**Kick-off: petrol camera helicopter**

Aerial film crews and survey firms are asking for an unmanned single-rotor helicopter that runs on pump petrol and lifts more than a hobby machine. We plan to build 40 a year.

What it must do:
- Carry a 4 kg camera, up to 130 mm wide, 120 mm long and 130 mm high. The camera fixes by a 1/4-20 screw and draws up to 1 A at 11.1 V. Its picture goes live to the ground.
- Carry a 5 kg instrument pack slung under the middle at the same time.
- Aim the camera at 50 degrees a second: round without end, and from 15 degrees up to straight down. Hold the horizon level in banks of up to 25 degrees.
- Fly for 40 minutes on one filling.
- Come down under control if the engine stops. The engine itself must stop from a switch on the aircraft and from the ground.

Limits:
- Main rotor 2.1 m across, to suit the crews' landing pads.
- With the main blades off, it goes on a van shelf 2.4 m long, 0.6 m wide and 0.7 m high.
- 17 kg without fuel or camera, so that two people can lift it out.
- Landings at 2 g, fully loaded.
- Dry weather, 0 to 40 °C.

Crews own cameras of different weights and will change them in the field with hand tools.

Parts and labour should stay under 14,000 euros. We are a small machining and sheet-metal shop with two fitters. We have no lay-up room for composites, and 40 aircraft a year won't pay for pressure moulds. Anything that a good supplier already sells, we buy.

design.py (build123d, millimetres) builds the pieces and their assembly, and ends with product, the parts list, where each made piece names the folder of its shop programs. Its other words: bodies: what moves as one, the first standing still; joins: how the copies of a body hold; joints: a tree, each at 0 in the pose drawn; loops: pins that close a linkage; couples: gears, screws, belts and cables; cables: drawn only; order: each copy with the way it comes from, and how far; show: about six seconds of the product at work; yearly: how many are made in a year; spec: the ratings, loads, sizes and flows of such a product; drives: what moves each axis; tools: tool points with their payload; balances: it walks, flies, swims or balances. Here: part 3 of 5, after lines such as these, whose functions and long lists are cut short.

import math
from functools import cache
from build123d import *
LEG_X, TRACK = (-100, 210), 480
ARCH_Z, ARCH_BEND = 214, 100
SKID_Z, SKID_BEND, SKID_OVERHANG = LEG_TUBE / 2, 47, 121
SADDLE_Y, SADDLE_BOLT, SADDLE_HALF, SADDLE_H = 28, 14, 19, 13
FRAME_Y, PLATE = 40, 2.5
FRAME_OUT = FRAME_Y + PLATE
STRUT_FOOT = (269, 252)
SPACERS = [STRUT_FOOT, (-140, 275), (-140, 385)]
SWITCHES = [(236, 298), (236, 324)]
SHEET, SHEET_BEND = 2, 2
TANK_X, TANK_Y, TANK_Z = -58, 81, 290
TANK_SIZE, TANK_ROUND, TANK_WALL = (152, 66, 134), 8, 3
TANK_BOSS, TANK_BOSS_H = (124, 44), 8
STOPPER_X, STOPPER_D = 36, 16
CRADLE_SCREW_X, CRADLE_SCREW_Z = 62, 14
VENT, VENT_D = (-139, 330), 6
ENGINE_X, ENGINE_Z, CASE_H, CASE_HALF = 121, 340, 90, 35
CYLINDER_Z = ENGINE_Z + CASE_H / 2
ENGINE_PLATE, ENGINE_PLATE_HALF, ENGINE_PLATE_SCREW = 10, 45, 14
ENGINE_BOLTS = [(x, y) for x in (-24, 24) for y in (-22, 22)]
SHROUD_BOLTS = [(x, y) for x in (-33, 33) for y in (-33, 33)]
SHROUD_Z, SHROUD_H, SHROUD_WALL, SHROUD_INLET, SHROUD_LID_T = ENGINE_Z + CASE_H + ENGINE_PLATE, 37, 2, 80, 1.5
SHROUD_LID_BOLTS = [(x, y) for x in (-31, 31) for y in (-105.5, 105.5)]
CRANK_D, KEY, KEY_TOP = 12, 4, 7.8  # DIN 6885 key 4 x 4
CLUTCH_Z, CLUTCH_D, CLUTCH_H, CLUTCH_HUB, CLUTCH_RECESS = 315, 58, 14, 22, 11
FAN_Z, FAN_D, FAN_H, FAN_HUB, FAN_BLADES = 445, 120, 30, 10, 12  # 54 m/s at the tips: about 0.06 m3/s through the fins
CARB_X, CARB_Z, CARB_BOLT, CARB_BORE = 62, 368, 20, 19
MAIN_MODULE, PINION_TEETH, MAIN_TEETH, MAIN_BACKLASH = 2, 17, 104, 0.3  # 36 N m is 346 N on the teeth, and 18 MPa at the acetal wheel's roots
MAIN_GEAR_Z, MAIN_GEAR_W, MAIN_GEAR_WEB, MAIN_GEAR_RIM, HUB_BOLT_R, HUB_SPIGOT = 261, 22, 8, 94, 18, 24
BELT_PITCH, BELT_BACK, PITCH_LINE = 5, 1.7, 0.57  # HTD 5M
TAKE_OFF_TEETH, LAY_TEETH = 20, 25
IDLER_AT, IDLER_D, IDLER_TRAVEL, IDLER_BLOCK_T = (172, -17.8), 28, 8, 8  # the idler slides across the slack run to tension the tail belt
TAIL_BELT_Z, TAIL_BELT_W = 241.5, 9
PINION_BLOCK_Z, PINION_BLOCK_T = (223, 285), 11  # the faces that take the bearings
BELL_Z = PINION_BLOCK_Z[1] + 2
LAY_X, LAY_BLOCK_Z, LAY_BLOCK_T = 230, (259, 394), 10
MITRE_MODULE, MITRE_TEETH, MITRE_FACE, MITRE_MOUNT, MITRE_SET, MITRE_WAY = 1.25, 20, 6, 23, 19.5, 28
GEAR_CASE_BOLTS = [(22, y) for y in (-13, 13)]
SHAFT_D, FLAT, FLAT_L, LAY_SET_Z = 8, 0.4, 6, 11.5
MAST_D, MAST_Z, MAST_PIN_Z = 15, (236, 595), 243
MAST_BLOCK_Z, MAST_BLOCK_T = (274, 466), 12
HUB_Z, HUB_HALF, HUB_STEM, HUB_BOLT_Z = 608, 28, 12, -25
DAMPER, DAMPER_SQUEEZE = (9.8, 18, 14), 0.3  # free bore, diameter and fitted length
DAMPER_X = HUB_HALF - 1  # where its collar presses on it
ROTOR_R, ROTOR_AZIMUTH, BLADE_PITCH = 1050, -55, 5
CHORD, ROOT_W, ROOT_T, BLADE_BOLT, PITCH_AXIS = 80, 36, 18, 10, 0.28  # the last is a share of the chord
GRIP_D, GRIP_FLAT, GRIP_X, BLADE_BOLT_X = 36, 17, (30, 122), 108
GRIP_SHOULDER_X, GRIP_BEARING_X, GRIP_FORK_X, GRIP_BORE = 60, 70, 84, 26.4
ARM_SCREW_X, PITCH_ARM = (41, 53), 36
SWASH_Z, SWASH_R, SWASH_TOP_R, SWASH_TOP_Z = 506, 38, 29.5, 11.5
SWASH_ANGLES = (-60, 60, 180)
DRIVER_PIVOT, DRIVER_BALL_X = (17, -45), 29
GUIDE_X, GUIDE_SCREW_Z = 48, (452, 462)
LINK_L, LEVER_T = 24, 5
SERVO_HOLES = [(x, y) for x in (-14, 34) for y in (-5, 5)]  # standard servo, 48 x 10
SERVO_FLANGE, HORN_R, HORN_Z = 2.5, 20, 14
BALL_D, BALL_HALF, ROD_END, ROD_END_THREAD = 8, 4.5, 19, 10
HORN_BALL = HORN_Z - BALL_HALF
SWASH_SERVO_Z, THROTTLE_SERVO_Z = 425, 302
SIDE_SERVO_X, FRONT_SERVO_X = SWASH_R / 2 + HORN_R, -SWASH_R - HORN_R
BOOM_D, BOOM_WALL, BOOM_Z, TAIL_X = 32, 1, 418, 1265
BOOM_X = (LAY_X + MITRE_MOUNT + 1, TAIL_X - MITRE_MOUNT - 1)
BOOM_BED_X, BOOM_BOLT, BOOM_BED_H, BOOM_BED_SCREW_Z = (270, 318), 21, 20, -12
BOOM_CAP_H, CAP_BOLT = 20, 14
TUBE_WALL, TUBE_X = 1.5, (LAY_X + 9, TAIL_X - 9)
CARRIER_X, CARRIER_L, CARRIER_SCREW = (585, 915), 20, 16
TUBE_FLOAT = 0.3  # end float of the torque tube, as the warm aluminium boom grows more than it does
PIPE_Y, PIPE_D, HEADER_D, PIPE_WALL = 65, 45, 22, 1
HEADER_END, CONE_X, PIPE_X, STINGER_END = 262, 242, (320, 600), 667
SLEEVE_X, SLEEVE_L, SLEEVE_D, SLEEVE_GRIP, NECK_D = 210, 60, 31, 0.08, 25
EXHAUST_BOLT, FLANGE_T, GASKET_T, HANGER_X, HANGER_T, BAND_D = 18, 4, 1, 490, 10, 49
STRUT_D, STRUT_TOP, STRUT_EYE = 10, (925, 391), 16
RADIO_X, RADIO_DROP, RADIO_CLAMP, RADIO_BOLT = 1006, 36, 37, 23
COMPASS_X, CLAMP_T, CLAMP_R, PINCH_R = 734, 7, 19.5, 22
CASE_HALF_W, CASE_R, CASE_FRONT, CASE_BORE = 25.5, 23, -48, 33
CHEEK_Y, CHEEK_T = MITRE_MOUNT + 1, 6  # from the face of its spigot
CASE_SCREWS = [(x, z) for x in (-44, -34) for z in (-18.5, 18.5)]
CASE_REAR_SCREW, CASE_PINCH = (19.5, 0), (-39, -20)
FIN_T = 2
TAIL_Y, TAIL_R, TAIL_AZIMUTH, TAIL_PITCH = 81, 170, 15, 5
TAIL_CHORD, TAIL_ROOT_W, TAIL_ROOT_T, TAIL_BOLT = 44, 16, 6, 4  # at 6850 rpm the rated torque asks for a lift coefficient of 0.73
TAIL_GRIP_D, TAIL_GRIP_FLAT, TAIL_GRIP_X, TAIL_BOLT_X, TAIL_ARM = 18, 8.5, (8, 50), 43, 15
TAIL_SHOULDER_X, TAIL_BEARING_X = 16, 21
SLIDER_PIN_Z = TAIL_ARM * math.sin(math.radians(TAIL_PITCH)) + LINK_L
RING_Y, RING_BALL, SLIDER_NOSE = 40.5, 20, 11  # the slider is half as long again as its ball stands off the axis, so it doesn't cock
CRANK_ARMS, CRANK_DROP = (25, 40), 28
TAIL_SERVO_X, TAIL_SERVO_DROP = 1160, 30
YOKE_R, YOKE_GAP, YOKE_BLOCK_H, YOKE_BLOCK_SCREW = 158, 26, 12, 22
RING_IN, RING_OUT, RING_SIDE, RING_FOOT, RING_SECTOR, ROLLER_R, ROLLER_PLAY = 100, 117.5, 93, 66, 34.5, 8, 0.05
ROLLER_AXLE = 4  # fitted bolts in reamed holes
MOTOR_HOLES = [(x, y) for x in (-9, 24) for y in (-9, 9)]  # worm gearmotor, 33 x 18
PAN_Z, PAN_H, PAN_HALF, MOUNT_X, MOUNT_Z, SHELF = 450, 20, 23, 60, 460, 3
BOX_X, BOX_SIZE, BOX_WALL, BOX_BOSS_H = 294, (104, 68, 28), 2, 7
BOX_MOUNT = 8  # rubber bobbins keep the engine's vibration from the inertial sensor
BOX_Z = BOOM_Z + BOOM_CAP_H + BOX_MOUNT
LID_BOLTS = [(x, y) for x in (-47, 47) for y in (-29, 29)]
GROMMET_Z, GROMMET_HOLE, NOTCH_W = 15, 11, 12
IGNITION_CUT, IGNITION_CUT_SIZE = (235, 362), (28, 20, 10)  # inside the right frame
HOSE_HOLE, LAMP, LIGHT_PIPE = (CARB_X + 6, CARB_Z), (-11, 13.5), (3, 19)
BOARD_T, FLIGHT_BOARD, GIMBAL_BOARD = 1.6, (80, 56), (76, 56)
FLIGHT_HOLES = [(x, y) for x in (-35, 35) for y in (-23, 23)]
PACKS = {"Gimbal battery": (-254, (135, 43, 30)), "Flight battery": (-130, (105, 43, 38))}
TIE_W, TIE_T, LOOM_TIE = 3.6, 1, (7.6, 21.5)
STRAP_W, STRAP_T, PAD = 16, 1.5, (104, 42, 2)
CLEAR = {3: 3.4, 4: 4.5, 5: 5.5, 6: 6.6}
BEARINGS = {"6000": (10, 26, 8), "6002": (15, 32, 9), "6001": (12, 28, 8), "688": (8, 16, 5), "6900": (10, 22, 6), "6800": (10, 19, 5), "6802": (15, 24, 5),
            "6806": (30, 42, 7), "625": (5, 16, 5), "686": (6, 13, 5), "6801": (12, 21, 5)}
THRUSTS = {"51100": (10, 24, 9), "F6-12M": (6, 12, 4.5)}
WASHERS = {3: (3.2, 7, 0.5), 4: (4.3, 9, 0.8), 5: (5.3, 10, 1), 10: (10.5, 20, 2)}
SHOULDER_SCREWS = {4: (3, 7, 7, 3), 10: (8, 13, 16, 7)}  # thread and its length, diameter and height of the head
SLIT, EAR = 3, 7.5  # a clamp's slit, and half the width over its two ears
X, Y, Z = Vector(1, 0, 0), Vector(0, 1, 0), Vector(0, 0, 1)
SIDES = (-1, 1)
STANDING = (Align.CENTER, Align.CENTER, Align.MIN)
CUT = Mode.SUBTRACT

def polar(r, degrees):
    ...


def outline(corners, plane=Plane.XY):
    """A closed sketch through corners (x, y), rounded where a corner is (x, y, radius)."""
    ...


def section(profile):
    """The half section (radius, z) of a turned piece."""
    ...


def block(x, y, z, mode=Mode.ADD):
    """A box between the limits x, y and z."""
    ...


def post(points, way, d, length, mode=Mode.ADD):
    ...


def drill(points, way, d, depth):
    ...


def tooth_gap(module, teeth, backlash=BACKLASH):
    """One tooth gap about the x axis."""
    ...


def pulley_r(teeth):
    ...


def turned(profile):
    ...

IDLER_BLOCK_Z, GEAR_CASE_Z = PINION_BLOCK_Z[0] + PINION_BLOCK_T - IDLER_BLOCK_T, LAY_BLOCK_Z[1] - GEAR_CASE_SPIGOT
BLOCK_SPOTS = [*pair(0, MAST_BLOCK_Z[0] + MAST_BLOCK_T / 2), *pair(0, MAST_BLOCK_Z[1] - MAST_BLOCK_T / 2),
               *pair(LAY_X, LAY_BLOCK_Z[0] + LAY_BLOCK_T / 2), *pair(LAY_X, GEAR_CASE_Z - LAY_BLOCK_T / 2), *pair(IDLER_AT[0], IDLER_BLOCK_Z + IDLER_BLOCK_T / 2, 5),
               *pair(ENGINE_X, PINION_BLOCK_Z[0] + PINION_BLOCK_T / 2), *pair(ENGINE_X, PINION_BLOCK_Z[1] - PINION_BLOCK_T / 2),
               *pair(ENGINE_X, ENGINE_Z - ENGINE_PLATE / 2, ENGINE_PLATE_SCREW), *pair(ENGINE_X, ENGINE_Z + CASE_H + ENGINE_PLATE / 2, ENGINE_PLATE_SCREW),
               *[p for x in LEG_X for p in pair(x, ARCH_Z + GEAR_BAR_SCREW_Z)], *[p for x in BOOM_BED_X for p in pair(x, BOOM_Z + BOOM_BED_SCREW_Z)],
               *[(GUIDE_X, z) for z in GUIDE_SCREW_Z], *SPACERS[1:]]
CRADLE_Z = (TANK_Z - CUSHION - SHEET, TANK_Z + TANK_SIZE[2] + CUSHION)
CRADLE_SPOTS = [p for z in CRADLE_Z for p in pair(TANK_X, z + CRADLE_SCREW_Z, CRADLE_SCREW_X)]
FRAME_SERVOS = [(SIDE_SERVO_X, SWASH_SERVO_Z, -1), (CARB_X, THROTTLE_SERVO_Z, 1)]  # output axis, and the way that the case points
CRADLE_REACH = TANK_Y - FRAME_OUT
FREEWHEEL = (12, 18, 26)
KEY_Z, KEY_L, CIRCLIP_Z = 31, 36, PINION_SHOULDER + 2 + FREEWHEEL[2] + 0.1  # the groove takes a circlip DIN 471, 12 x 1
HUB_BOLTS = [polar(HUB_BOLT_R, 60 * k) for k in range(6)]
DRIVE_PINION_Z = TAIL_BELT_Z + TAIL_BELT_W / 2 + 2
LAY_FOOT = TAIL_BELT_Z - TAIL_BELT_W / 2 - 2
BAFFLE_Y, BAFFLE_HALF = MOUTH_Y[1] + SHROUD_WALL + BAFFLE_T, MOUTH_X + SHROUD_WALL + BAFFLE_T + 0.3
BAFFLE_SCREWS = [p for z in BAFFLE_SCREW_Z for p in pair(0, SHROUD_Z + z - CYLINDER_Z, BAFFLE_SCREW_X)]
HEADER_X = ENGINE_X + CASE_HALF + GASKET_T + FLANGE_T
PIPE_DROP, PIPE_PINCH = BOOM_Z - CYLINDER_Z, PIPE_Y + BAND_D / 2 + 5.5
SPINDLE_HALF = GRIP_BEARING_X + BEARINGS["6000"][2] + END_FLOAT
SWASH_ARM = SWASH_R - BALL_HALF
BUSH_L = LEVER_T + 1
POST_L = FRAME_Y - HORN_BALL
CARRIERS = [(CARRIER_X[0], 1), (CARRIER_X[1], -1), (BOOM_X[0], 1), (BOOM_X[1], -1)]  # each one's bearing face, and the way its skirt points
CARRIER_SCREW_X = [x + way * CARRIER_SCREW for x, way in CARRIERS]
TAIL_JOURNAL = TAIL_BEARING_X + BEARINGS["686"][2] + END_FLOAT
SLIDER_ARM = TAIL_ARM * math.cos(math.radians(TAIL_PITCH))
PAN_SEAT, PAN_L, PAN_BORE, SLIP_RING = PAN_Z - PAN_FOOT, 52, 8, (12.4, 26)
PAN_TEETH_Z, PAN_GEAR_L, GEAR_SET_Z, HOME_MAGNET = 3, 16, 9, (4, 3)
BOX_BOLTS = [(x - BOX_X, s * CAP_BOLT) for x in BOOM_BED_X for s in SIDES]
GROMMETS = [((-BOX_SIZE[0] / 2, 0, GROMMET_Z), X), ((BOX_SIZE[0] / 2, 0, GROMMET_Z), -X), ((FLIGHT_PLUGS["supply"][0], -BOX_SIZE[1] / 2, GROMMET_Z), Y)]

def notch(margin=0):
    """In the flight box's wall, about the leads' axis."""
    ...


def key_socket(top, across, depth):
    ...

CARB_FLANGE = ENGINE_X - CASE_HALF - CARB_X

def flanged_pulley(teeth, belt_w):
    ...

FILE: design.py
def make_take_off_pulley():
    with BuildPart() as pulley:
        add(flanged_pulley(TAKE_OFF_TEETH, TAIL_BELT_W))
        post([(0, 0, 0)], -Z, 17, TAIL_BELT_Z - PINION_BLOCK_Z[0] - BEARINGS["6001"][2])
        Hole(CRANK_D / 2)
        block((0, KEY_TOP), (-KEY / 2, KEY / 2), (-20, 20), CUT)
    return pulley.part


def make_layshaft_pulley():
    top = LAY_BLOCK_Z[0] - TAIL_BELT_Z
    with BuildPart() as pulley:
        add(flanged_pulley(LAY_TEETH, TAIL_BELT_W))
        post([(0, 0, 0)], Z, 20, top - 1.5)
        post([(0, 0, 0)], Z, 10.4, top)
        Hole(SHAFT_D / 2)
        drill([(10, 0, LAY_SET_Z)], -X, 4, 10)
    return pulley.part


IDLER_FOOT = IDLER_BLOCK_Z + IDLER_BLOCK_T - TAIL_BELT_Z


def make_belt_idler():
    # Its tyre turns on its own ball bearings; drawn as one piece
    half = TAIL_BELT_W / 2 + 1.5
    return turned([(2.5, IDLER_FOOT), (6, IDLER_FOOT), (6, -half), (IDLER_D / 2, -half), (IDLER_D / 2, half), (2.5, half)])


def belt_runs(back):
    """The straight runs of the tail belt, at a height over the pulleys' rims: take-off pulley, idler, layshaft pulley."""
    wheels = [(Vector(0, 0), pulley_r(TAKE_OFF_TEETH) + back), (Vector(IDLER_AT[0] - ENGINE_X, IDLER_AT[1]), back - BELT_BACK - IDLER_D / 2), (X * (LAY_X - ENGINE_X), pulley_r(LAY_TEETH) + back)]
    runs = []
    for (a, ra), (b, rb) in zip(wheels, wheels[1:] + wheels[:1]):
        outward = (b - a).normalized().rotate(Axis.Z, -90 - math.degrees(math.asin((rb - ra) / (b - a).length)))
        runs.append((a + outward * ra, b + outward * rb))
    return runs


def make_tail_belt():
    """About the pinion shaft; the teeth are not drawn"""
    with BuildPart() as band:
        with BuildSketch():
            for back, mode in ((BELT_BACK, Mode.ADD), (0.01, CUT)):
                runs = belt_runs(back)
                with BuildLine():
                    for (start, end), (onward, _) in zip(runs, runs[1:] + runs[:1]):
                        Line(start, end)
                        TangentArc(end, onward, tangent=end - start)
                make_face(mode=mode)
        extrude(amount=TAIL_BELT_W / 2, both=True)
    return band.part


def make_mitre_gear():
    """The cones' apex is the origin; a gap lies toward x."""
    r, h = MITRE_MODULE * MITRE_TEETH / 2, MITRE_MODULE * math.sqrt(0.5)
    toe = 1 - MITRE_FACE / (r * math.sqrt(2))
    gaps = [Plane((0, 0, -2 * r * k), x_dir=X + Z, z_dir=X - Z) * tooth_gap(MITRE_MODULE * k, MITRE_TEETH * math.sqrt(2)) for k in (1.05, toe - 0.05)]
    gap = loft(gaps, ruled=True)
    with BuildPart() as gear:
        revolve(section([(SHAFT_D / 2, -MITRE_MOUNT), (10, -MITRE_MOUNT), (10, -r - 2.5), (r + h, h - r), (toe * (r + h), toe * (h - r)), (toe * r - 1.2, -toe * r - 1.2), (SHAFT_D / 2, -toe * r - 1.2)]), Axis.Z)
        with PolarLocations(0, MITRE_TEETH):
            add(gap, mode=CUT)
        drill([(0, 10, -MITRE_SET)], -Y, 4, 10)
    return gear.part


def make_tank_stopper():
    """Bung, cap, vent (-x), feed (+x) and capped filler nipples, and the pickup with its felt; z = 0 lies on the tank."""
    depth, bung = TANK_SIZE[2] + 2 * TANK_BOSS_H - 8, STOPPER_D / 2 + 1  # squeezed in its hole, with a bead under the wall
    with BuildPart() as stopper:
        revolve(section([(0, -depth), (7, -depth, 2), (7, 20 - depth, 2), (2, 20 - depth), (2, -10), (7.5, -10), (10, -5), (10, -TANK_WALL), (bung, -TANK_WALL), (bung, 0), (13, 0), (13, 6, 2), (0, 6)]), Axis.Z)
        post([(s * 6, 0, 6) for s in SIDES], Z, 4, 8)
        post([(0, 7, 6)], Z, 6, 10)
    return stopper.part


def make_hose_clip():
    with BuildPart() as clip:
        Cylinder(SLEEVE_D / 2 + 1, 8)
        block((-3, 3), (SLEEVE_D / 2, SLEEVE_D / 2 + 6), (-3, 3))
        Hole(SLEEVE_D / 2 - 0.02)
    return clip.part


def make_gearmotor():
    """Worm gearmotor with encoder; z = 0 is its mounting face."""
    with BuildPart() as motor:
        extrude(outline([(-15, -16, 4), (31, -16, 2), (31, 16, 2), (-15, 16, 4)]), 22, dir=-Z)
        post([(31, 0, -11.5)], X, 22, 31)
        post([(62, 0, -11.5)], X, 19, 8)
        drill([(0, 0, 0)], -Z, 6.06, 12)
        drill([(x, y, 0) for x, y in MOTOR_HOLES], -Z, 3, 7)
    return motor.part


MOTOR_SHAFT = 18


def make_gearmotor_shaft():
    with BuildPart() as shaft:
        post([(0, 0, -11.9)], Z, 6, 11.9 + MOTOR_SHAFT)
        block((-3, 3), (2.5, 3), (4, MOTOR_SHAFT), CUT)
    return shaft.part


ROLLER_W, ROLLER_GROOVE = 9, 6.4  # the ring has 0.4 of side play, as the four rollers may stand 0.33 out of plane


def make_track_roller():
    # Its tyre turns on its own ball bearing; drawn as one piece
    half, groove = ROLLER_W / 2, ROLLER_GROOVE / 2
    return turned([(ROLLER_AXLE / 2, -half), (10, -half), (10, -groove), (ROLLER_R, -groove), (ROLLER_R, groove), (10, groove), (10, half), (ROLLER_AXLE / 2, half)])


MOUNT_L = FRAME_Y - SHEET - PAN_HALF


def make_rubber_mount():
    return turned([(0, -6), (2, -6), (2, 0), (7.5, 0), (7.5, MOUNT_L), (2, MOUNT_L), (2, MOUNT_L - 6), (0, MOUNT_L - 6)])


def make_box_mount():
    return turned([(0, -6), (1.5, -6), (1.5, 0), (4, 0), (4, BOX_MOUNT), (1.5, BOX_MOUNT), (1.5, BOX_MOUNT - 3.5), (0, BOX_MOUNT - 3.5)])


def make_slip_ring():
    """z = 0 is the pan shaft's end."""
    r, top = SLIP_RING[0] / 2, SLIP_RING[1] + 2
    return turned([(PAN_BORE / 2, 2), (r, 2), (r, top), (0, top), (0, 14.1), (PAN_BORE / 2, 14.1)])


def make_slip_ring_stub():
    return turned([(0, -6), (PAN_BORE / 2 - 0.03, -6), (PAN_BORE / 2 - 0.03, 14), (0, 14)])


def make_camera_socket():
    """z = 0 lies on the tray."""
    return turned([(0, -12), (4, -12), (4, 0), (5.5, 0), (5.5, 2), (4, 2), (4, 8), (2.8, 8), (2.8, 2), (0, 2)])


def rounded_case(size, radius):
    with BuildPart() as case:
        Box(*size, align=STANDING)
        fillet(case.edges().filter_by(Axis.Z), radius)
        chamfer(case.edges().group_by(Axis.Z)[-1], 1)
    return case.part


def make_gimbal_battery():
    return rounded_case(PACKS["Gimbal battery"][1], 3)


def make_flight_battery():
    return rounded_case(PACKS["Flight battery"][1], 3)


def strap(across, height, under):
    """A loop across the x axis, from height over the nose beam's floor to under it."""
    with BuildPart() as loop:
        with BuildSketch(Plane.YZ):
            with Locations((0, (height - under) / 2)):
                RectangleRounded(across + 2 * STRAP_T, height + under + 2 * STRAP_T, STRAP_T)
                Rectangle(across, height + under, mode=CUT)
        extrude(amount=STRAP_W / 2, both=True)
    return loop.part


def make_strap(pack):
    _, width, height = PACKS[pack][1]
    return strap(width, height + PAD[2], SHEET)


def make_end_strap(pack):
    """Goes lengthwise round a pack and its other strap."""
    length, _, height = PACKS[pack][1]
    return strap(length, height + PAD[2] + STRAP_T, SHEET + STRAP_T)


def cable_tie(inside):
    """A band round a sketch; it lies across the x axis."""
    with BuildPart() as tie:
        with BuildSketch(Plane.YZ):
            add(inside)
            offset(amount=TIE_T)
            add(inside, mode=CUT)
        extrude(amount=TIE_W / 2, both=True)
    return tie.part


def make_loom_tie():
    with BuildSketch() as inside:
        with Locations((0, LOOM_TIE[1] / 2)):
            RectangleRounded(*LOOM_TIE, 1)
    return cable_tie(inside.sketch)


def make_boom_tie():
    with BuildSketch() as inside:
        Circle(BOOM_D / 2)
        add(outline([(-11, 11.5), (-17.6, 7.4), (-17.6, 4), (-15, -5), (11, -11.5), (19.3, -3.6), (19.3, 0), (17.6, 7.4), (11, 11.5)]))
    return cable_tie(inside.sketch)


def make_receiver():
    return rounded_case((38, 26, 14), 3)


def make_ignition_cut():
    return rounded_case(IGNITION_CUT_SIZE, 2)


def make_home_switch():
    return rounded_case((12, 6, 2), 1.5)


def make_camera_sensor():
    return rounded_case((24, 18, 6), 2)


def make_satellite_receiver():
    with BuildPart() as unit:
        with Locations((-34, 0, 0)):
            add(rounded_case((110, 54, 10), 8))
        drill([(0, s * CAP_BOLT, 0) for s in SIDES], Z, CLEAR[3], BOX_WALL)
        drill([(0, s * CAP_BOLT, BOX_WALL) for s in SIDES], Z, 7, 10)
    return unit.part


def make_compass():
    """On a saddle base; the origin lies on the boom's axis."""
    with BuildPart() as unit:
        with Locations((0, 0, 11)):
            add(rounded_case((52, 26, 13), 8))
        drill([(-30, 0, 0)], X, BOOM_D + 0.06, 60)
    return unit.part


RADIO_BOLTS = [(a * RADIO_CLAMP, b * RADIO_BOLT) for a in SIDES for b in SIDES]


def make_video_link():
    """With its two aerials; z = 0 is its top."""
    with BuildPart() as unit:
        with Locations((0, 0, -32)):
            add(rounded_case((90, 56, 32), 5))
        post([(45, 0, -8)], X, 9, 32)
        post([(73, 0, -8)], -Z, 7, 106)
        post([(-45, 0, -24)], -X, 6, 26)
        post([(-68, 0, -24)], -Z, 3, 42)
        drill([(x, y, 0) for x, y in RADIO_BOLTS], -Z, 3, 8)
    return unit.part


def make_grommet():
    """Flat at the top, where the lid shuts it in."""
    with BuildPart() as grommet:
        extrude(notch(), BOX_WALL, dir=Z)
        for z in (-1.5, BOX_WALL):
            extrude(notch(2).moved(Location((0, 0, z))), 1.5, dir=Z)
        Hole(4)
    return grommet.part


def make_hose_grommet():
    r = GROMMET_HOLE / 2
    return turned([(4, -1.5), (r + 2, -1.5), (r + 2, 0), (r, 0), (r, PLATE), (r + 2, PLATE), (r + 2, PLATE + 1.5), (4, PLATE + 1.5)])


def make_cable_bush():
    return turned([(4.5, -1.5), (7.5, -1.5), (7.5, 0), (6.02, 0), (6.02, YOKE_BLOCK_H - 0.1), (4.5, YOKE_BLOCK_H - 0.1)])


def make_light_pipe():
    d, length = LIGHT_PIPE
    return turned([(0, -length), (d / 2, -length), (d / 2, 0), (2, 0), (1.2, 1), (0, 1)])


def make_battery_pad():
    with BuildPart() as pad:
        Box(*PAD, align=STANDING)
    return pad.part


def make_thin_nut(d, across, high):
    with BuildPart() as nut:
        extrude(key_socket(0, across, 0), high)
        Hole(d / 2)
    return nut.part

def make_toggle_switch():
    with BuildPart() as switch:
        block((-6.5, 6.5), (-6.5, 6.5), (-13, -PLATE))
        block((-5, 5), (-0.4, 0.4), (-18, -13))
        post([(0, 0, -3)], Z, 6, 8)
        post([(0, 0, 5)], Z, 3, 9.7)
    return switch.part


# ---------------------------------------------------------------- layout: where each copy stands, what carries it, and when it goes in

PLACES, BODIES, STANDARD, JOINS, JOINTS, LOOPS = {}, {"frame": []}, {}, [], [], []
WORLD, PARKED = Location(), Rot(0, 0, -90)


def aim(point, z, x=None):
    return Location(Plane(Vector(point), x_dir=x, z_dir=z))


def spot(frame, point=(0, 0, 0)):
    return (frame * Pos(Vector(point))).position


def heading(frame, way):
    return spot(frame, way) - frame.position


def xyz(vector, frame=PARKED):
    return [round(v, 4) for v in spot(frame, vector)]


def put(piece, at, body="frame"):
    """Enters one copy of a piece, and gives its name."""
    PLACES.setdefault(piece, []).append(PARKED * at)
    name = f"{piece}-{len(PLACES[piece])}"
    BODIES.setdefault(body, []).append(name)
    return name


def standard(piece, bought, at, body="frame"):
    STANDARD[piece] = {"bought": bought}
    return put(piece, at, body)


def step(copies, way=None, travel=60):
    copies = [copies] if isinstance(copies, str) else list(copies)
    return {"put": copies, "from": xyz(way), "travel": travel} if way else {"put": copies}


def group(name, steps, way=None, travel=60):
    """Built aside, then put in as one."""
    return [{"group": name, "steps": steps}, step("@" + name, way, travel)]


def join(how, a, *others):
    JOINS.extend([a, b, how] for b in others)


def joint(name, kind, on, at, axis, span=None):
    JOINTS.append({"name": name, "type": kind, "on": on, "moves": name, "at": xyz(at), "axis": xyz(axis), **({"range": span} if span else {})})


def screws(kind, d, length, points, way, frame=WORLD, body="frame"):
    """Screws under whose heads the points lie, driven in along way."""
    code = {"Cap": "ISO4762", "Button": "ISO7380", "Set": "ISO4026"}[kind]
    names = [standard(f"{kind} screw M{d}x{length}", f"{code} M{d}x{length}", frame * aim(p, -way), body) for p in points]
    return step(names, heading(frame, -way), length + 3)


def nuts(d, points, way, frame=WORLD, body="frame"):
    return step([standard(f"Lock nut M{d}", f"ISO10511 M{d}", frame * aim(p, way), body) for p in points], heading(frame, way), max(8, 2 * d))


def washers(d, points, way, frame=WORLD, body="frame"):
    return step([standard(f"Washer M{d}", f"ISO7089 M{d}", frame * aim(p, way), body) for p in points], heading(frame, way), max(8, 2 * d))


def shoulder_screws(d, length, points, way, frame, body):
    """Fitted bolts, whose thread stays clear of what they carry."""
    return step([put(f"Shoulder screw {d}x{length}", frame * aim(p, -way), body) for p in points], heading(frame, -way), length + SHOULDER_SCREWS[d][1] + 2)


def bearing(kind, at, inner_body, outer_body):
    return [standard(f"Bearing {kind} {ring}", f"BEARING {kind}", at, body) for ring, body in (("inner", inner_body), ("outer", outer_body))]


def housed_bearing(housing, kind, at, inner_body, outer_body="frame", how="press"):
    """Presses or bonds a bearing into the seat that opens at the origin of at."""
    rings = bearing(kind, at, inner_body, outer_body)
    join(how, housing, rings[1])
    return step(rings, heading(at, -Z), 12), rings[0]


def shaft_end(at, body):
    """A wide washer and its screw on a shaft's end; z points away from the shaft."""
    return [step(put("Wide washer", at, body), heading(at, Z), 10), screws("Button", 6, 12, [(0, 0, 1.6)], -Z, at, body)]


def ball_end(centre, axis, toward, ball_body, rod_body):
    """A ball link whose shank points to toward."""
    along = (toward - centre).normalized()
    return [put("Rod end", aim(centre, axis - along * axis.dot(along), along), rod_body), put("Link ball", aim(centre, axis), ball_body)]


def pushrod(name, first, second):
    """A rod between two balls, each (body, centre, the way its screw goes in). Gives the steps that build it."""
    (body_a, a, axis_a), (body_b, b, axis_b) = first, second
    along, gap = (b - a).normalized(), (b - a).length
    length = int((gap - 2 * (ROD_END - ROD_END_THREAD) - 1) / 5) * 5
    rod = standard(f"Rod M3x{length}", f"ROD M3x{length}", aim(b - along * (gap - length) / 2, along), name)
    joint(name, "ball", body_a, a, along)
    LOOPS.append({"between": [name, body_b], "at": xyz(b), "axis": xyz(axis_b), "type": "ball"})
    return [step(rod), step(ball_end(a, axis_a, b, body_a, name), -along, 12), step(ball_end(b, axis_b, a, body_b, name), along, 12)]


def ball_screw(end, length):
    body, centre, way = end
    return screws("Cap", 3, length, [centre - way * BALL_HALF], way, body=body)


def pivot(at, body):
    """The flanged bush and screw on which a lever turns; z points away from what they screw into."""
    return [step(put("Pivot bush", at, body), heading(at, Z), 8), screws("Cap", 3, 12, [(0, 0, BUSH_L)], -Z, at, body)]


DRIVES, SERVOS = [], {"Servo": {"rated": 2, "peak": 2.5, "speed": 500}, "Tail servo": {"rated": 1.2, "peak": 1.5, "speed": 1000}}


def servo(name, at, horn_way, span, other_end, kind="Servo"):
    """A servo with its pushrod on the horn, built aside."""
    out = heading(at, Z)
    case, horn = put(kind, at), put(f"{kind} horn", aim(at.position, out, horn_way), name)
    joint(name, "hinge", "frame", at.position, out, span)
    DRIVES.append({"joint": name, "by": [case, horn], **SERVOS[kind], "brake": False})
    end = (name, at.position + horn_way * HORN_R + out * HORN_BALL, out)
    return [step([case, horn]), *group(f"{name} rod", pushrod(f"{name} rod", end, other_end), horn_way, 20), ball_screw(end, 12)]


def framed_servo(name, s, place, *linkage):
    """A servo in the side frame s, screwed from outside into two nut bars."""
    x, z, way = place
    at = aim((x, s * FRAME_Y, z), -s * Y, way * Z)
    bars = [put("Servo nut bar", at * Pos(hole[0], 0, SERVO_FLANGE)) for hole in SERVO_HOLES[::2]]
    return [*group(name, servo(name, at, -X, *linkage), -s * Y, 35), step(bars, -s * Y, 10), screws("Cap", 3, 10, [(x, y, -PLATE) for x, y in SERVO_HOLES], Z, at)]


def swash_ball(angle):
    out = Vector(polar(1, angle))
    return "swash ring", Z * SWASH_Z + out * SWASH_R, -out


THROTTLE_BALL = ("throttle lever", Vector(CARB_X - HORN_R, FRAME_Y - HORN_BALL, CARB_Z), -Y)
SWASH_SPAN = [-30, 30]


def side_frame(s):
    plate = put("Side frame", Location(Plane.XZ.offset(FRAME_Y if s < 0 else -FRAME_OUT)))
    clinches = [standard("Clinch nut", "CLINCH M4", aim((x, s * FRAME_Y, z), -s * Y)) for x, z in CRADLE_SPOTS]
    join("press", plate, *clinches)
    steps = [step(plate), step(clinches, -s * Y, 5), *framed_servo("left servo" if s < 0 else "right servo", s, FRAME_SERVOS[0], SWASH_SPAN, swash_ball(s * SWASH_ANGLES[1]))]
    if s > 0:
        vent, ignition = put("Vent filter", aim((VENT[0], FRAME_OUT, VENT[1]), Y)), put("Ignition cut", aim((IGNITION_CUT[0], FRAME_Y, IGNITION_CUT[1]), -Y, X))
        join("press", vent, plate)
        join("glue", ignition, plate)  # foam tape
        return [*steps, step(vent, Y, 10), step(ignition, -Y, 10), *framed_servo("throttle", s, FRAME_SERVOS[1], [-37, 37], THROTTLE_BALL)]
    at = aim((FRONT_SERVO_X, -HORN_BALL, SWASH_SERVO_Z), Y, -Z)
    posts = [put("Servo post", at * Pos(hole[0], 0, -POST_L)) for hole in SERVO_HOLES[::2]]
    switches, switch_nuts = ([put(piece, aim((x, -FRAME_OUT, z), -Y, X)) for x, z in SWITCHES] for piece in ("Toggle switch", "Switch nut"))
    return [*steps, step(posts, Y, 10), screws("Cap", 3, 10, [(x, y, -POST_L - PLATE) for x, y in SERVO_HOLES], Z, at),
            *group("front servo", servo("front servo", at, X, SWASH_SPAN, swash_ball(SWASH_ANGLES[2])), Y, 35),
            screws("Cap", 3, 10, [(x, y, SERVO_FLANGE) for x, y in SERVO_HOLES], -Z, at), step(switches, Y, 20), step(switch_nuts, -Y, 18),
            step(put("Hose grommet", aim((HOSE_HOLE[0], -FRAME_OUT, HOSE_HOLE[1]), Y)), -Y, 8)]


def bearing_blocks(pieces, kind, x, faces, body, shaft):
    """A shaft's lower and upper block, each built aside with its bearing; the seats face away from each other."""
    blocks = []
    for piece, z, way in zip(pieces, faces, (Z, -Z)):
        at = aim((x, 0, z), way, X)
        holder = put(piece, at)
        pressed, inner = housed_bearing(holder, kind, at, body)
        join("press", shaft, inner)
        blocks.append([step(holder), pressed])
    return blocks


def mast_unit():
    body, foot = "main rotor", Pos(0, 0, MAST_Z[0]) * Rot(0, 0, ROTOR_AZIMUTH)
    mast, hub = put("Mast", foot, body), put("Gear hub", foot, body)
    pin = put("Dowel 5x26", foot * aim((0, -13, MAST_PIN_Z - MAST_Z[0]), Y), body)
    join("press", pin, hub)
    wheel, collar = Pos(0, 0, MAIN_GEAR_Z) * Rot(0, 0, ROTOR_AZIMUTH), Pos(0, 0, MAST_BLOCK_Z[1])
    lower, upper = bearing_blocks(["Mast block"] * 2, "6002", 0, MAST_BLOCK_Z, body, mast)
    joint(body, "hinge", "frame", (0, 0, MAST_BLOCK_Z[1]), -Z)
    return [step(mast), step(hub, -Z, 45), step(pin, heading(foot, -Y), 30), step(put("Main gear", wheel, body), Z, 360),
            washers(4, [(x, y, MAIN_GEAR_WEB / 2) for x, y in HUB_BOLTS], Z, wheel, body), screws("Cap", 4, 16, [(x, y, MAIN_GEAR_WEB / 2 + WASHERS[4][2]) for x, y in HUB_BOLTS], -Z, wheel, body),
            *group("lower mast block", lower, Z, 330), *group("upper mast block", upper, Z, 150),
            step(put("Mast collar", collar, body), Z, 135), *[screws("Set", 4, 6, [(s * (MAST_D / 2 + 6), 0, 5.5)], -s * X, collar, body) for s in SIDES]]


PINION_TURN = -(ROTOR_AZIMUTH % (360 / MAIN_TEETH)) * MAIN_TEETH / PINION_TEETH


def power_unit():
    """Pinion shaft, freewheel and clutch bell, with the engine lowered on to the shaft's end."""
    body, axis = "pinion shaft", Pos(ENGINE_X, 0, 0)
    level = lambda z: axis * Pos(0, 0, z)
    keyed = lambda z: level(z) * Rot(0, 0, PINION_TURN)
    shaft = put("Pinion shaft", keyed(PINION_BLOCK_Z[0]), body)
    lower, upper = bearing_blocks(["Pinion block"] * 2, "6001", ENGINE_X, PINION_BLOCK_Z, body, shaft)
    bell, liner, freewheel = put("Clutch bell", level(BELL_Z), body), put("Clutch liner", level(BELL_Z + FREEWHEEL[2]), body), put("Freewheel", level(BELL_Z), body)
    join("glue", liner, bell)
    join("press", freewheel, bell)
    joint(body, "hinge", "frame", (ENGINE_X, 0, PINION_BLOCK_Z[1]), Z)
    steps = [step(shaft), *group("upper pinion block", upper, -Z, 70), step(put("Shaft key", keyed(PINION_BLOCK_Z[0] + KEY_Z) * Pos(3.5, 0, 0), body), heading(keyed(0), X), 8),
             step(put("Drive pinion", keyed(DRIVE_PINION_Z), body), -Z, 60), step(put("Take off pulley", keyed(TAIL_BELT_Z), body), -Z, 30), *group("lower pinion block", lower, -Z, 15),
             *shaft_end(aim((ENGINE_X, 0, PINION_BLOCK_Z[0]), -Z), body), *group("clutch bell", [step(bell), step(freewheel, -Z, 30), step(liner, Z, 20)], Z, 40),
             step(put("Circlip 12", level(PINION_BLOCK_Z[0] + CIRCLIP_Z), body), Z, 20)]

    body = "crank"
    engine = [step([put("Engine", level(ENGINE_Z)), put("Crankshaft", level(ENGINE_Z), body)])]
    joint(body, "hinge", "frame", (ENGINE_X, 0, ENGINE_Z), Z)
    for z, way in ((ENGINE_Z, -Z), (ENGINE_Z + CASE_H, Z)):
        at = aim((ENGINE_X, 0, z), way, X)
        engine += [step(put("Engine plate", at), way, 30), screws("Button", 5, 16, [(x, y, ENGINE_PLATE - 5) for x, y in ENGINE_BOLTS], -Z, at)]
    lever, clutch = aim((CARB_X, FRAME_Y, CARB_Z), -Y, -X), put("Clutch", level(CLUTCH_Z), body)
    joint("throttle lever", "hinge", "frame", lever.position, -Y, [-37, 37])
    pilot, inner = housed_bearing(clutch, "6801", level(CLUTCH_Z), "pinion shaft", body)
    join("press", shaft, inner)
    # The pilot bearing is pressed in with the clutch's hub on the anvil. It shuts the wide washer in, and the crank's screw goes in through its bore.
    washer, crank_screw = shaft_end(aim((ENGINE_X, 0, CLUTCH_Z + CLUTCH_RECESS), -Z), body)
    engine += [*group("clutch", [step(clutch), washer, pilot], -Z, 15), {**crank_screw, "travel": 25},
               step([put("Carburettor", Pos(CARB_X, 0, CARB_Z)), put("Throttle lever", lever, "throttle lever")], -X, 20),
               screws("Cap", 5, 16, [(CARB_X + CARB_FLANGE - 5, 0, CARB_Z + s * CARB_BOLT) for s in SIDES], X)]
    return steps + group("engine", engine, Z, 20)


def mitre_gear(at, body):
    """A gear with its shim and set screw, pushed on to its shaft from the apex."""
    way = heading(at, Z)
    return [step(put("Shim 8", at * Pos(0, 0, -MITRE_MOUNT - 1), body), way, 20), step(put("Mitre gear", at, body), way, 20), screws("Set", 4, 6, [(0, 10 - FLAT, -MITRE_SET)], -Y, at, body)]


HALF_TOOTH = 180 / MITRE_TEETH
TUBE_TURN = HALF_TOOTH - TAIL_AZIMUTH


def layshaft_unit():
    body, level = "layshaft", lambda z: Pos(LAY_X, 0, z) * Rot(0, 0, HALF_TOOTH - TUBE_TURN)
    shaft, pulley, case = put("Layshaft", level(LAY_FOOT), body), level(TAIL_BELT_Z) * Rot(0, 0, 90), Pos(LAY_X, 0, BOOM_Z)
    lower, upper = bearing_blocks(["Layshaft block", "Gear case foot"], "688", LAY_X, LAY_BLOCK_Z, body, shaft)
    joint(body, "hinge", "frame", (LAY_X, 0, LAY_BLOCK_Z[1]), Z)
    return [step(shaft), *group("gear case foot", upper, Z, 30), *mitre_gear(level(BOOM_Z), body), step(put("Gear case", case), Z, 30),
            screws("Cap", 3, 16, [(x, y, GEAR_CASE_Z - LAY_BLOCK_T - BOOM_Z) for x, y in GEAR_CASE_BOLTS], Z, case), *group("layshaft block", lower, -Z, 40),
            step(put("Layshaft pulley", pulley, body), -Z, 30), screws("Set", 4, 6, [(10 - FLAT, 0, LAY_SET_Z)], -X, pulley, body)]


def idler_unit():
    foot = (*IDLER_AT, IDLER_BLOCK_Z)
    return [step(put("Idler block", Pos(IDLER_AT[0], 0, IDLER_BLOCK_Z))), step(put("Belt idler", Pos(*IDLER_AT, TAIL_BELT_Z)), Z, 10),
            washers(5, [foot], -Z), screws("Cap", 5, 20, [Vector(foot) - Z * WASHERS[5][2]], Z)]


def across(x, z=BOOM_Z):
    """The place of a piece that is drawn flat about a fore-and-aft axis."""
    return aim((x, 0, z), X, Y)


def airframe():
    def frame_screws(s):
        return screws("Cap", 4, 10, [(x, s * FRAME_OUT, z) for x, z in BLOCK_SPOTS], -s * Y)

    blocks = [*[put("Gear bar", Pos(x, 0, ARCH_Z)) for x in LEG_X], *[put("Boom bed", across(x)) for x in BOOM_BED_X], put("Swash guide", across(GUIDE_X, SWASH_Z)),
              *[put("Frame spacer", aim((x, -FRAME_Y, z), Y)) for x, z in SPACERS]]
    belt = put("Tail belt", Pos(ENGINE_X, 0, TAIL_BELT_Z))
    mast = [{"group": "mast", "steps": mast_unit()}, {"put": ["@mast"], "path": [xyz(-X * 2.25 * MAIN_MODULE), xyz(-Y * 170)]}]
    return [*group("right frame", side_frame(1)), *group("power unit", power_unit(), -Y, 180), *mast, *group("layshaft", layshaft_unit(), -Y, 90), *group("idler", idler_unit(), -Y, 90),
            step(blocks, -Y, 90), {"put": [belt], "in_place": "wound"}, frame_screws(1), ball_screw(THROTTLE_BALL, 12), *group("left frame", side_frame(-1), -Y, 160), frame_screws(-1)]


def landing_gear():
    arches = [put("Leg arch", Pos(x, 0, SKID_Z)) for x in LEG_X]
    skids = [put("Skid", Pos(sum(LEG_X) / 2, s * TRACK / 2, SKID_Z)) for s in SIDES]
    for arch in arches:
        join("weld", arch, *skids)  # TIG, in a jig
    steps, fixings = group("landing gear", [step(skids), step(arches, Z, 130)], -Z, 40), []
    for x, arch, bar in zip(LEG_X, arches, ("Gear bar-1", "Gear bar-2")):
        join("clamp", arch, bar)
        for s in SIDES:
            at = aim((x, s * SADDLE_Y, ARCH_Z), -Y, X)
            saddle = put("Saddle", at)
            join("clamp", saddle, arch)
            steps += [step(saddle, -Z, 15), screws("Cap", 4, 16, [(k * SADDLE_BOLT, -7.5, 0) for k in SIDES], Y, at)]
            fixings.append(screws("Button", 4, 6, [(0, -SADDLE_H - SHEET, 0)], Y, at))
    return [*steps, step(put("Pack carrier", Pos(0, 0, ARCH_Z - SADDLE_H - SHEET)), -Z, 30), *fixings]


def blade_bearings(at, radials, thrust, stations, grip, spindle, rotor, grip_body):
    """One grip's bearings; stations: the root, the thrust shoulder and the outer bearing along x. Gives the inner bearing's step and the others'."""
    on = lambda x: at * aim((x, 0, 0), X)
    out = heading(at, X)
    root, inner = housed_bearing(grip, radials[0], on(stations[0]), rotor, grip_body)
    races = [put(f"Thrust {thrust} housing washer", on(stations[1]), grip_body), put(f"Thrust {thrust} shaft washer", on(stations[1]), rotor)]
    shim = put(f"Shim {THRUSTS[thrust][0]}", on(stations[1] + THRUSTS[thrust][2]), rotor)
    outer = bearing(radials[1], on(stations[2]), rotor, grip_body)
    join("press", grip, outer[1])
    join("press", spindle, inner)
    return root, [step(races, out, 65), step(shim, out, 65), step(outer, out, 65)]


def bolted_blade(blade_piece, packing_piece, at, body, station, flat, bolt, length, washer):
    """A blade in its fork, with a packing on each side, on a fitted bolt."""
    out, nut = heading(at, X), SHOULDER_SCREWS[bolt][0]
    under = [washers(washer, [(station, 0, -flat)], -Z, at, body), nuts(nut, [(station, 0, -flat - WASHERS[washer][2])], -Z, at, body)]
    return [step(put(blade_piece, at, body), out, 40), step([put(packing_piece, at * Pos(station, 0, 0) * Rot(a, 0, 0), body) for a in (0, 180)], out, 30),
            shoulder_screws(bolt, length, [(station, 0, flat)], -Z, at, body), *under]


def main_head():
    rotor, head, swash = "main rotor", Pos(0, 0, HUB_Z) * Rot(0, 0, ROTOR_AZIMUTH), Pos(0, 0, SWASH_Z) * Rot(0, 0, ROTOR_AZIMUTH)
    level = Pos(0, 0, SWASH_Z)
    inner, outer = put("Swash inner", swash, "swashplate"), put("Swash outer", level, "swash ring")
    race, rings = put("Swash race", swash, "swashplate"), bearing("6806", level * Pos(0, 0, -3.5), "swashplate", "swash ring")
    pin = standard("Dowel 3x30", "ISO2338 3x30", aim((SWASH_ARM - 8, 0, SWASH_Z), X), "swash ring")
    join("press", inner, race)
    join("press", outer, pin)
    join("glue", inner, rings[0])
    join("glue", outer, rings[1])
    joint("collective", "slide", rotor, level.position, Z, [-5.5, 5.5])
    joint("swashplate", "ball", "collective", level.position, Z)
    joint("swash ring", "hinge", "swashplate", level.position, Z)
    LOOPS.append({"between": ["frame", "swash ring"], "at": xyz((GUIDE_X, 0, SWASH_Z)), "axis": xyz(X), "type": "slot", "along": xyz(Z)})
    steps = [*group("swashplate", [step(inner), step([race, put("Swash ball", swash, "collective")], -Z, 15), step(rings, -Z, 12), step(outer, -Z, 12)], Z, 100),
             step(pin, X, 32), *[ball_screw(swash_ball(a), 16) for a in SWASH_ANGLES]]

    build, last, blades = [step(put("Rotor hub", head, rotor))], [], []
    sides = [head * Rot(0, 0, a) for a in (0, 180)]
    for side in sides:
        build.append(step(put("Damper", side * aim((DAMPER_X - DAMPER[2], 0, 0), X), rotor), heading(side, X), 20))
    build.append(step(put("Spindle", head * aim((0, 0, 0), X), rotor), heading(head, X), 110))
    for k, side in enumerate(sides, 1):
        body, at, out = f"blade {k}", side * Rot(-BLADE_PITCH, 0, 0), heading(side, X)
        joint(body, "hinge", rotor, head.position, -out, [-9 - BLADE_PITCH, 19 - BLADE_PITCH])  # collective -3 to 13, and 6 of cyclic from 7 of swashplate tilt
        grip = put("Blade grip", at, body)
        root, outboard = blade_bearings(at, ("6900", "6000"), "51100", (GRIP_X[0], GRIP_SHOULDER_X, GRIP_BEARING_X), grip, "Spindle-1", rotor, body)
        arm = [step(put("Pitch arm", at, body), heading(at, -Y), 10), screws("Cap", 3, 14, [(x, -GRIP_FLAT - 6, 0) for x in ARM_SCREW_X], Y, at, body)]
        top, foot = (body, spot(at, (0, -PITCH_ARM, 0)), heading(at, Y)), ("swashplate", spot(side, (0, -SWASH_TOP_R, SWASH_Z + SWASH_TOP_Z - HUB_Z)), heading(side, Y))
        build += [step(put("Damper collar", side * aim((DAMPER_X, 0, 0), X), rotor), out, 55), *group(f"grip {k}", [step(grip), root, *arm], out, 55), *outboard,
                  step(put("Spindle washer", side * aim((SPINDLE_HALF, 0, 0), X), rotor), out, 55), screws("Cap", 6, 16, [(SPINDLE_HALF + 3, 0, 0)], -X, side, rotor)]
        last += [*group(f"pitch link {k}", pushrod(f"pitch link {k}", top, foot), heading(side, -Y), 20), ball_screw(top, 16), ball_screw(foot, 16)]
        blades += bolted_blade("Main blade", "Fork packing", at, body, BLADE_BOLT_X, GRIP_FLAT, BLADE_BOLT, 35, 10)

    # The driver: a scissor link that turns the swashplate's inner ring with the head.
    hinge, side_way = Vector(DRIVER_PIVOT[0], 0, DRIVER_PIVOT[1]), heading(head, Y)
    knee, foot = hinge + X * LINK_L, Vector(DRIVER_BALL_X, 0, SWASH_Z + SWASH_TOP_Z - HUB_Z)
    down, driver_ball = (foot - knee).normalized(), ("swashplate", spot(head, foot), side_way)
    joint("driver arm", "hinge", rotor, spot(head, hinge), side_way, [-24, 24])
    joint("driver link", "hinge", "driver arm", spot(head, knee), side_way, [-24, 24])
    LOOPS.append({"between": ["driver link", "swashplate"], "at": xyz(driver_ball[1]), "axis": xyz(side_way), "type": "ball"})
    driver = [step(put("Driver knuckle", head * aim(knee, Y, down), "driver link")),
              step(standard("Rod M3x30", "ROD M3x30", head * aim(knee + down * 37.5, down), "driver link"), heading(head, down), 12),
              step(ball_end(driver_ball[1], side_way, spot(head, knee), "swashplate", "driver link"), heading(head, down), 12),
              step(put("Link", head * aim(hinge + Y * 3.1, Y, X), "driver arm"), side_way, 10), *pivot(head * aim(knee + Y * 3, Y), "driver link")]
    steps += [*group("head", build, Z, 50), screws("Cap", 5, 35, [(-HUB_STEM, 0, HUB_BOLT_Z)], X, head, rotor), nuts(5, [(HUB_STEM, 0, HUB_BOLT_Z)], X, head, rotor), *last,
              *group("driver", driver, heading(head, X), 30), *pivot(head * aim(hinge + Y * 3, Y), rotor), ball_screw(driver_ball, 16)]
    return steps, blades


def pinched(copy, at, point, way, held):
    """Draws a slit ring shut on what it holds."""
    join("clamp", copy, held)
    return screws("Cap", 3, 16, [Vector(point) - way * EAR], way, at)


def tail_unit(boom):
    rotor, shaft = "tail rotor", Pos(TAIL_X, 0, BOOM_Z)
    head = aim((TAIL_X, TAIL_Y, BOOM_Z), -Y, Z.rotate(Axis.Y, TAIL_AZIMUTH))
    joint(rotor, "hinge", "frame", shaft.position, Y)
    case = put("Tail case", shaft)
    join("clamp", case, boom)
    cheeks = []
    for piece, at in (("Fin cheek", shaft * Pos(0, -CHEEK_Y, 0) * Rot(180, 0, 0)), ("Rotor cheek", shaft * Pos(0, CHEEK_Y, 0))):
        cheek_copy = put(piece, at)
        pressed, inner = housed_bearing(cheek_copy, "688", at * aim((0, 0, 0), Y), rotor)
        join("press", "Tail shaft-1", inner)
        cheeks.append([step(cheek_copy), pressed])
    spindle = aim(shaft.position, Y, -X) * Rot(0, 0, TAIL_AZIMUTH - 90)
    gear = spindle * Rot(0, 180, 0)
    geared = [step(put("Tail shaft", spindle, rotor)), step(put("Mitre gear", gear, rotor), Y, 85), screws("Set", 4, 6, [(0, 10 - FLAT, -MITRE_SET)], -Y, gear, rotor),
              step(put("Shim 8", gear * Pos(0, 0, -MITRE_MOUNT - 1), rotor), Y, 70)]
    near, far = (s * (CHEEK_Y + CHEEK_T) for s in SIDES)
    steps = [step(case, X, 45), screws("Button", 3, 12, [(CARRIER_SCREW_X[3] - TAIL_X, 0, -CASE_R)], Z, shaft), screws("Cap", 3, 30, [(*CASE_PINCH, CASE_R)], -Z, shaft),
             *group("tail shaft", geared, Y, 60), *group("fin cheek", cheeks[0], -Y, 15), *group("rotor cheek", cheeks[1], Y, 70),
             screws("Cap", 3, 12, [(x, far, z) for x, z in [*CASE_SCREWS, CASE_REAR_SCREW]], -Y, shaft), screws("Cap", 3, 12, [(CASE_REAR_SCREW[0], near, 0)], Y, shaft),
             step(put("Fin", shaft * Location(Plane.XZ.offset(-near))), -Y, 10), screws("Cap", 3, 14, [(x, near - FIN_T, z) for x, z in CASE_SCREWS], Y, shaft)]

    # Pitch ring and slider
    ring_at = shaft * aim((0, RING_Y, 0), -Y, X)
    slider, ring = put("Tail slider", head * Pos(0, 0, SLIDER_PIN_Z), "tail slider"), put("Pitch ring", ring_at, "pitch ring")
    pressed, inner = housed_bearing(ring, "6800", ring_at * Pos(0, 0, -3), "tail slider", "pitch ring", "glue")
    join("glue", slider, inner)
    ring_ball = ("pitch ring", spot(ring_at, (0, -RING_BALL, 0)), Z)
    joint("tail slider", "slide", rotor, ring_at.position, Y, [-5.5, 5.5])
    joint("pitch ring", "hinge", "tail slider", ring_at.position, Y)
    steps += group("pitch ring", [step(ring), pressed, step(slider, Y, 15)], Y, 60)

    build, links, blades = [step(put("Tail hub", head, rotor))], [], []
    for k, a in enumerate((0, 180), 1):
        body, side = f"tail blade {k}", head * Rot(0, 0, a)
        at, out, link = side * Rot(-TAIL_PITCH, 0, 0), heading(side, X), f"tail link {k}"
        joint(body, "hinge", rotor, head.position, -out, [-16 - TAIL_PITCH, 26 - TAIL_PITCH])
        grip = put("Tail grip", at, body)
        root, outboard = blade_bearings(at, ("686", "686"), "F6-12M", (TAIL_GRIP_X[0], TAIL_SHOULDER_X, TAIL_BEARING_X), grip, "Tail hub-1", rotor, body)
        build += [*group(f"tail grip {k}", [step(grip), root], out, 25), *outboard, step(put("Tail hub washer", side * aim((TAIL_JOURNAL, 0, 0), X), rotor), out, 30),
                  screws("Cap", 3, 8, [(TAIL_JOURNAL + 1, 0, 0)], -X, side, rotor)]
        pins = [side * aim((TAIL_GRIP_X[0], -SLIDER_ARM, z), -X, Z) for z in (SLIDER_PIN_Z - LINK_L, SLIDER_PIN_Z)]
        joint(link, "hinge", body, pins[0].position, out, [-26, 26])
        LOOPS.append({"between": [link, "tail slider"], "at": xyz(pins[1].position), "axis": xyz(out)})
        links += [step(put("Link", pins[0] * Pos(0, 0, 0.1), link), heading(side, -Y), 15), *pivot(pins[0], body), *pivot(pins[1], "tail slider")]
        blades += bolted_blade("Tail blade", "Tail packing", at, body, TAIL_BOLT_X, TAIL_GRIP_FLAT, TAIL_BOLT, 16, 3)
    steps += [*group("tail head", build + blades, Y, 20), screws("Set", 4, 4, [(0, 8 - FLAT, 0)], -Y, head, rotor), *links]

    # Bellcrank and servo
    crank = shaft * Pos(-CRANK_ARMS[0], RING_Y, -CRANK_DROP)
    joint("bellcrank", "hinge", "frame", crank.position, Z, [-13, 13])
    LOOPS.append({"between": ["bellcrank", "pitch ring"], "at": xyz(ring_ball[1]), "axis": xyz(Z), "type": "ball"})
    rod_ball = ("bellcrank", spot(crank, (0, -CRANK_ARMS[1], -LEVER_T / 2 - BALL_HALF)), Z)
    at = aim((TAIL_SERVO_X, 0, BOOM_Z - TAIL_SERVO_DROP), Y, -X)
    lever, race = put("Bellcrank", crank, "bellcrank"), put("Pivot race", Pos(ring_ball[1]), "bellcrank")
    join("press", lever, race)
    return [*steps, *group("bellcrank", [step(lever), step([race, put("Pivot ball", Pos(ring_ball[1]), "pitch ring")], Z, 10)], -Z, 15),
            *pivot(crank * aim((0, 0, LEVER_T / 2 + 0.1), -Z), "frame"), ball_screw(ring_ball, 14),
            *group("tail servo", servo("tail servo", at, -Z, [-26, 26], rod_ball, "Tail servo"), -Z, 30), screws("Cap", 3, 10, [(x, y, SERVO_FLANGE) for x, y in SERVO_HOLES], -Z, at), ball_screw(rod_ball, 14)]


def boom_unit():
    body, length = "torque tube", BOOM_X[1] - BOOM_X[0]
    boom = put("Boom", across(BOOM_X[0]))
    steps = [step(boom)]
    for k, (x, way) in enumerate(CARRIERS, 1):
        at = aim((x, 0, BOOM_Z), way * X, Z)
        carrier = put("Bearing carrier", at)
        bonded, inner = housed_bearing(carrier, "688", at * Pos(0, 0, TUBE_FLOAT / 2), body, how="glue")
        steps += group(f"carrier {k}", [step(carrier), bonded], -way * X, CARRIER_L + 5 if x in BOOM_X else 360)
        if x in BOOM_X:
            join("press", "Torque tube-1", inner)
        else:
            steps.append(screws("Button", 3, 5, [(-BOOM_D / 2, 0, CARRIER_SCREW)], X, at))
    joint(body, "hinge", "frame", (BOOM_X[0], 0, BOOM_Z), X)
    on = lambda x, s: aim((x, 0, BOOM_Z), s * X, s * Z) * Rot(0, 0, -s * TUBE_TURN)
    steps += [step(put("Torque tube", on(TUBE_X[0], 1), body), X, length + 20), *mitre_gear(on(LAY_X, -1), body), *mitre_gear(on(TAIL_X, 1), body)]
    for piece, x in (("Strut clamp", STRUT_TOP[0]), *[("Radio clamp", RADIO_X + s * RADIO_CLAMP) for s in SIDES], *[("Servo clamp", TAIL_SERVO_X - hole[0]) for hole in SERVO_HOLES[::-2]]):
        clamp, slit = put(piece, across(x)), ((PINCH_R, 0, 0), -Y) if piece == "Servo clamp" else ((0, PINCH_R, 0), X)
        steps += [step(clamp, X, TAIL_X - x), pinched(clamp, across(x), *slit, boom)]
    radio, compass = Pos(RADIO_X, 0, BOOM_Z - RADIO_DROP), put("Compass", Pos(COMPASS_X, 0, BOOM_Z))
    join("glue", compass, boom)
    steps += [*tail_unit(boom), step(put("Video link", radio), -Z, 20), screws("Cap", 3, 10, [(x, y, 4) for x, y in RADIO_BOLTS], -Z, radio), step(compass, Z, 15)]
    return boom, steps

def boom_and_exhaust():
    boom, build = boom_unit()
    caps = [put("Boom cap", across(x)) for x in (*BOOM_BED_X, HANGER_X)]
    hanger, box = put("Pipe hanger", across(HANGER_X)), Pos(BOX_X, 0, BOX_Z)
    from_below = screws("Cap", 4, 30, [(x, s * BOOM_BOLT, BOOM_Z - BOOM_BED_H) for x in (*BOOM_BED_X, HANGER_X) for s in SIDES], Z)
    clocking = screws("Cap", 3, 10, [(CARRIER_SCREW_X[2], 0, BOOM_Z - BOOM_BED_H)], Z)
    join("clamp", boom, *caps, hanger, "Boom bed-1", "Boom bed-2")
    steps = [*group("boom", build, X, 110), step(caps, Z, 20), step(hanger, -Z, 20),
             {"put": clocking["put"] + from_below["put"], "path": [xyz(-Z * 34), xyz(X * 80)]},
             step([put("Box mount", box * Pos(x, y, -BOX_MOUNT)) for x, y in BOX_BOLTS], Z, 10), step(put("Flight box", box), Z, 20),
             screws("Button", 3, 5, [(x, y, BOX_WALL) for x, y in BOX_BOLTS], -Z, box), step(put("Satellite receiver", Pos(HANGER_X, 0, BOOM_Z + BOOM_CAP_H)), Z, 10),
             screws("Button", 3, 8, [(HANGER_X, s * CAP_BOLT, BOOM_Z + BOOM_CAP_H + BOX_WALL) for s in SIDES], -Z)]
    lid, light_pipe = put("Box lid", box * Pos(0, 0, BOX_SIZE[2])), put("Light pipe", box * Pos(*LAMP, BOX_SIZE[2] + SHEET))
    join("glue", light_pipe, lid)  # sealed with silicone
    steps += [step(put("Flight board", box * Pos(0, 0, BOX_BOSS_H)), Z, 30), screws("Cap", 3, 8, [(x, y, BOX_BOSS_H + BOARD_T) for x, y in FLIGHT_HOLES], -Z, box),
              step([put("Grommet", box * aim(point, way, Z.cross(way))) for point, way in GROMMETS], Z, 20), step(lid, Z, 10), step(light_pipe, Z, 22), screws("Button", 3, 8, [(x, y, BOX_SIZE[2] + SHEET) for x, y in LID_BOLTS], -Z, box)]
    for s, hand in zip(SIDES, ("left", "right")):
        on = lambda x: aim((x, s * PIPE_Y, CYLINDER_Z), X, Y)
        flange, header = put("Exhaust flange", on(HEADER_X - FLANGE_T)), put("Header", on(HEADER_X))
        cone, barrel, cap, sleeve = put("Silencer cone", on(CONE_X)), put("Silencer tube", on(PIPE_X[0])), put("Silencer cap", on(PIPE_X[1])), put("Exhaust sleeve", on(SLEEVE_X))
        clips = [put("Hose clip", on(CONE_X + k * 16) * Rot(0, 0, 180)) for k in SIDES]
        gasket, band = put("Exhaust gasket", on(ENGINE_X + CASE_HALF)), put("Silencer band", on(HANGER_X - HANGER_T / 2))
        join("clamp", band, barrel)
        join("weld", flange, header)  # TIG
        join("weld", barrel, cone, cap)
        join("press", sleeve, header, cone)
        join("clamp", sleeve, *clips)
        steps += [step(gasket, s * Y, 40), step(band, X, 15), *group(f"{hand} header", [step(flange), step(header, X, 10)], s * Y, 40), screws("Cap", 5, 12, [(0, k * EXHAUST_BOLT, 0) for k in SIDES], -Z, on(HEADER_X)),
                  step(sleeve, X, 55), step(clips, X, 55), *group(f"{hand} silencer", [step(barrel), step(cone, -X, 10), step(cap, X, 10)], X, 270),
                  pinched(hanger, across(HANGER_X), (s * PIPE_PINCH, -PIPE_DROP, 0), -Y, band)]
        baffle = aim((ENGINE_X, s * BAFFLE_Y, CYLINDER_Z), -s * Y, s * X)
        steps += [step(put(f"{hand.title()} baffle", baffle), s * Y, 90), screws("Button", 3, 8, [(*p, 0) for p in BAFFLE_SCREWS], Z, baffle)]
        foot, top = (Vector(x, s * (FRAME_OUT + 2.5), z) for x, z in (STRUT_FOOT, STRUT_TOP))
        along = (top - foot).normalized()
        strut, ends = put("Strut", aim(foot + along * STRUT_EYE, along)), [put("Strut end", aim(foot, along, Y)), put("Strut end", aim(top, -along, Y))]
        join("glue", strut, *ends)
        steps += [*group(f"{hand} strut", [step(strut), step(ends[0], -along, 22), step(ends[1], along, 22)], s * Y, 30),
                  screws("Cap", 4, 16, [foot + s * Y * 2.5], -s * Y), screws("Cap", 4, 12, [top + s * Y * 2.5], -s * Y)]
    return steps


def tanks_and_shroud():
    shroud, fan = Pos(ENGINE_X, 0, SHROUD_Z), Pos(ENGINE_X, 0, FAN_Z)
    steps = [step(put("Fan shroud", shroud), Z, 30), screws("Button", 3, 8, [(x, y, SHROUD_WALL) for x, y in SHROUD_BOLTS], -Z, shroud),
             step(put("Fan", fan, "crank"), Z, 40), *shaft_end(fan * Pos(0, 0, FAN_HUB), "crank"), step(put("Shroud lid", shroud * Pos(0, 0, SHROUD_H)), Z, 10),
             screws("Button", 3, 8, [(x, y, SHROUD_H + SHROUD_LID_T) for x, y in SHROUD_LID_BOLTS], -Z, shroud)]
    for s, hand in zip(SIDES, ("left", "right")):
        lower, upper = (aim((TANK_X, s * FRAME_OUT, z), Z, s * X) for z in CRADLE_Z)
        fix = lambda at: screws("Button", 4, 8, [(k * CRADLE_SCREW_X, SHEET, CRADLE_SCREW_Z) for k in SIDES], -Y, at)
        lifted = lambda copy: {"put": [copy], "path": [xyz(Z * (TANK_BOSS_H + 0.2)), xyz(s * Y * 90)]}
        edged = lambda at: [step(put("Tank cradle", at)), step(put("Tank cushion", at * Pos(0, CRADLE_REACH, 0)), Z, 10)]
        tank, stopper = put("Fuel tank", Pos(TANK_X, s * TANK_Y, TANK_Z)), put("Tank stopper", Pos(TANK_X + STOPPER_X, s * TANK_Y, TANK_Z + TANK_SIZE[2] + TANK_BOSS_H))
        join("press", stopper, tank)
        steps += [*group(f"{hand} lower cradle", edged(lower), s * Y, 30), fix(lower), lifted(tank),
                  {"group": f"{hand} upper cradle", "steps": edged(upper)}, lifted(f"@{hand} upper cradle"), fix(upper), step(stopper, Z, 150)]
    return steps


def gearmotor(name, at, pinion, stator_body, wall, rated, kind="Gearmotor"):
    """Screws a gearmotor behind a wall, and puts its pinion on."""
    body, out = f"{name} motor", heading(at, Z)
    turned_round = heading(pinion, Z).dot(out) < 0
    motor, shaft = put(kind, at, stator_body), put(f"{kind} shaft", aim(at.position, out, heading(pinion, -X if turned_round else X)), body)
    joint(body, "hinge", stator_body, at.position, heading(pinion, Z))
    DRIVES.append({"joint": name, "by": [motor, shaft], "rated": rated, "peak": 1.5 * rated, "speed": 60, "brake": True})  # no brake as such: the worm locks itself
    return [step([motor, shaft], -out, 25), screws("Button", 3, 8, [(x, y, wall) for x, y in MOTOR_HOLES], -Z, at, stator_body),
            *group(f"{name} pinion", [step(put("Gimbal pinion", pinion, body)), screws("Set", 3, 4, [(0, 6.5, GEAR_SET_Z)], -Y, pinion, body)], out, 15)]
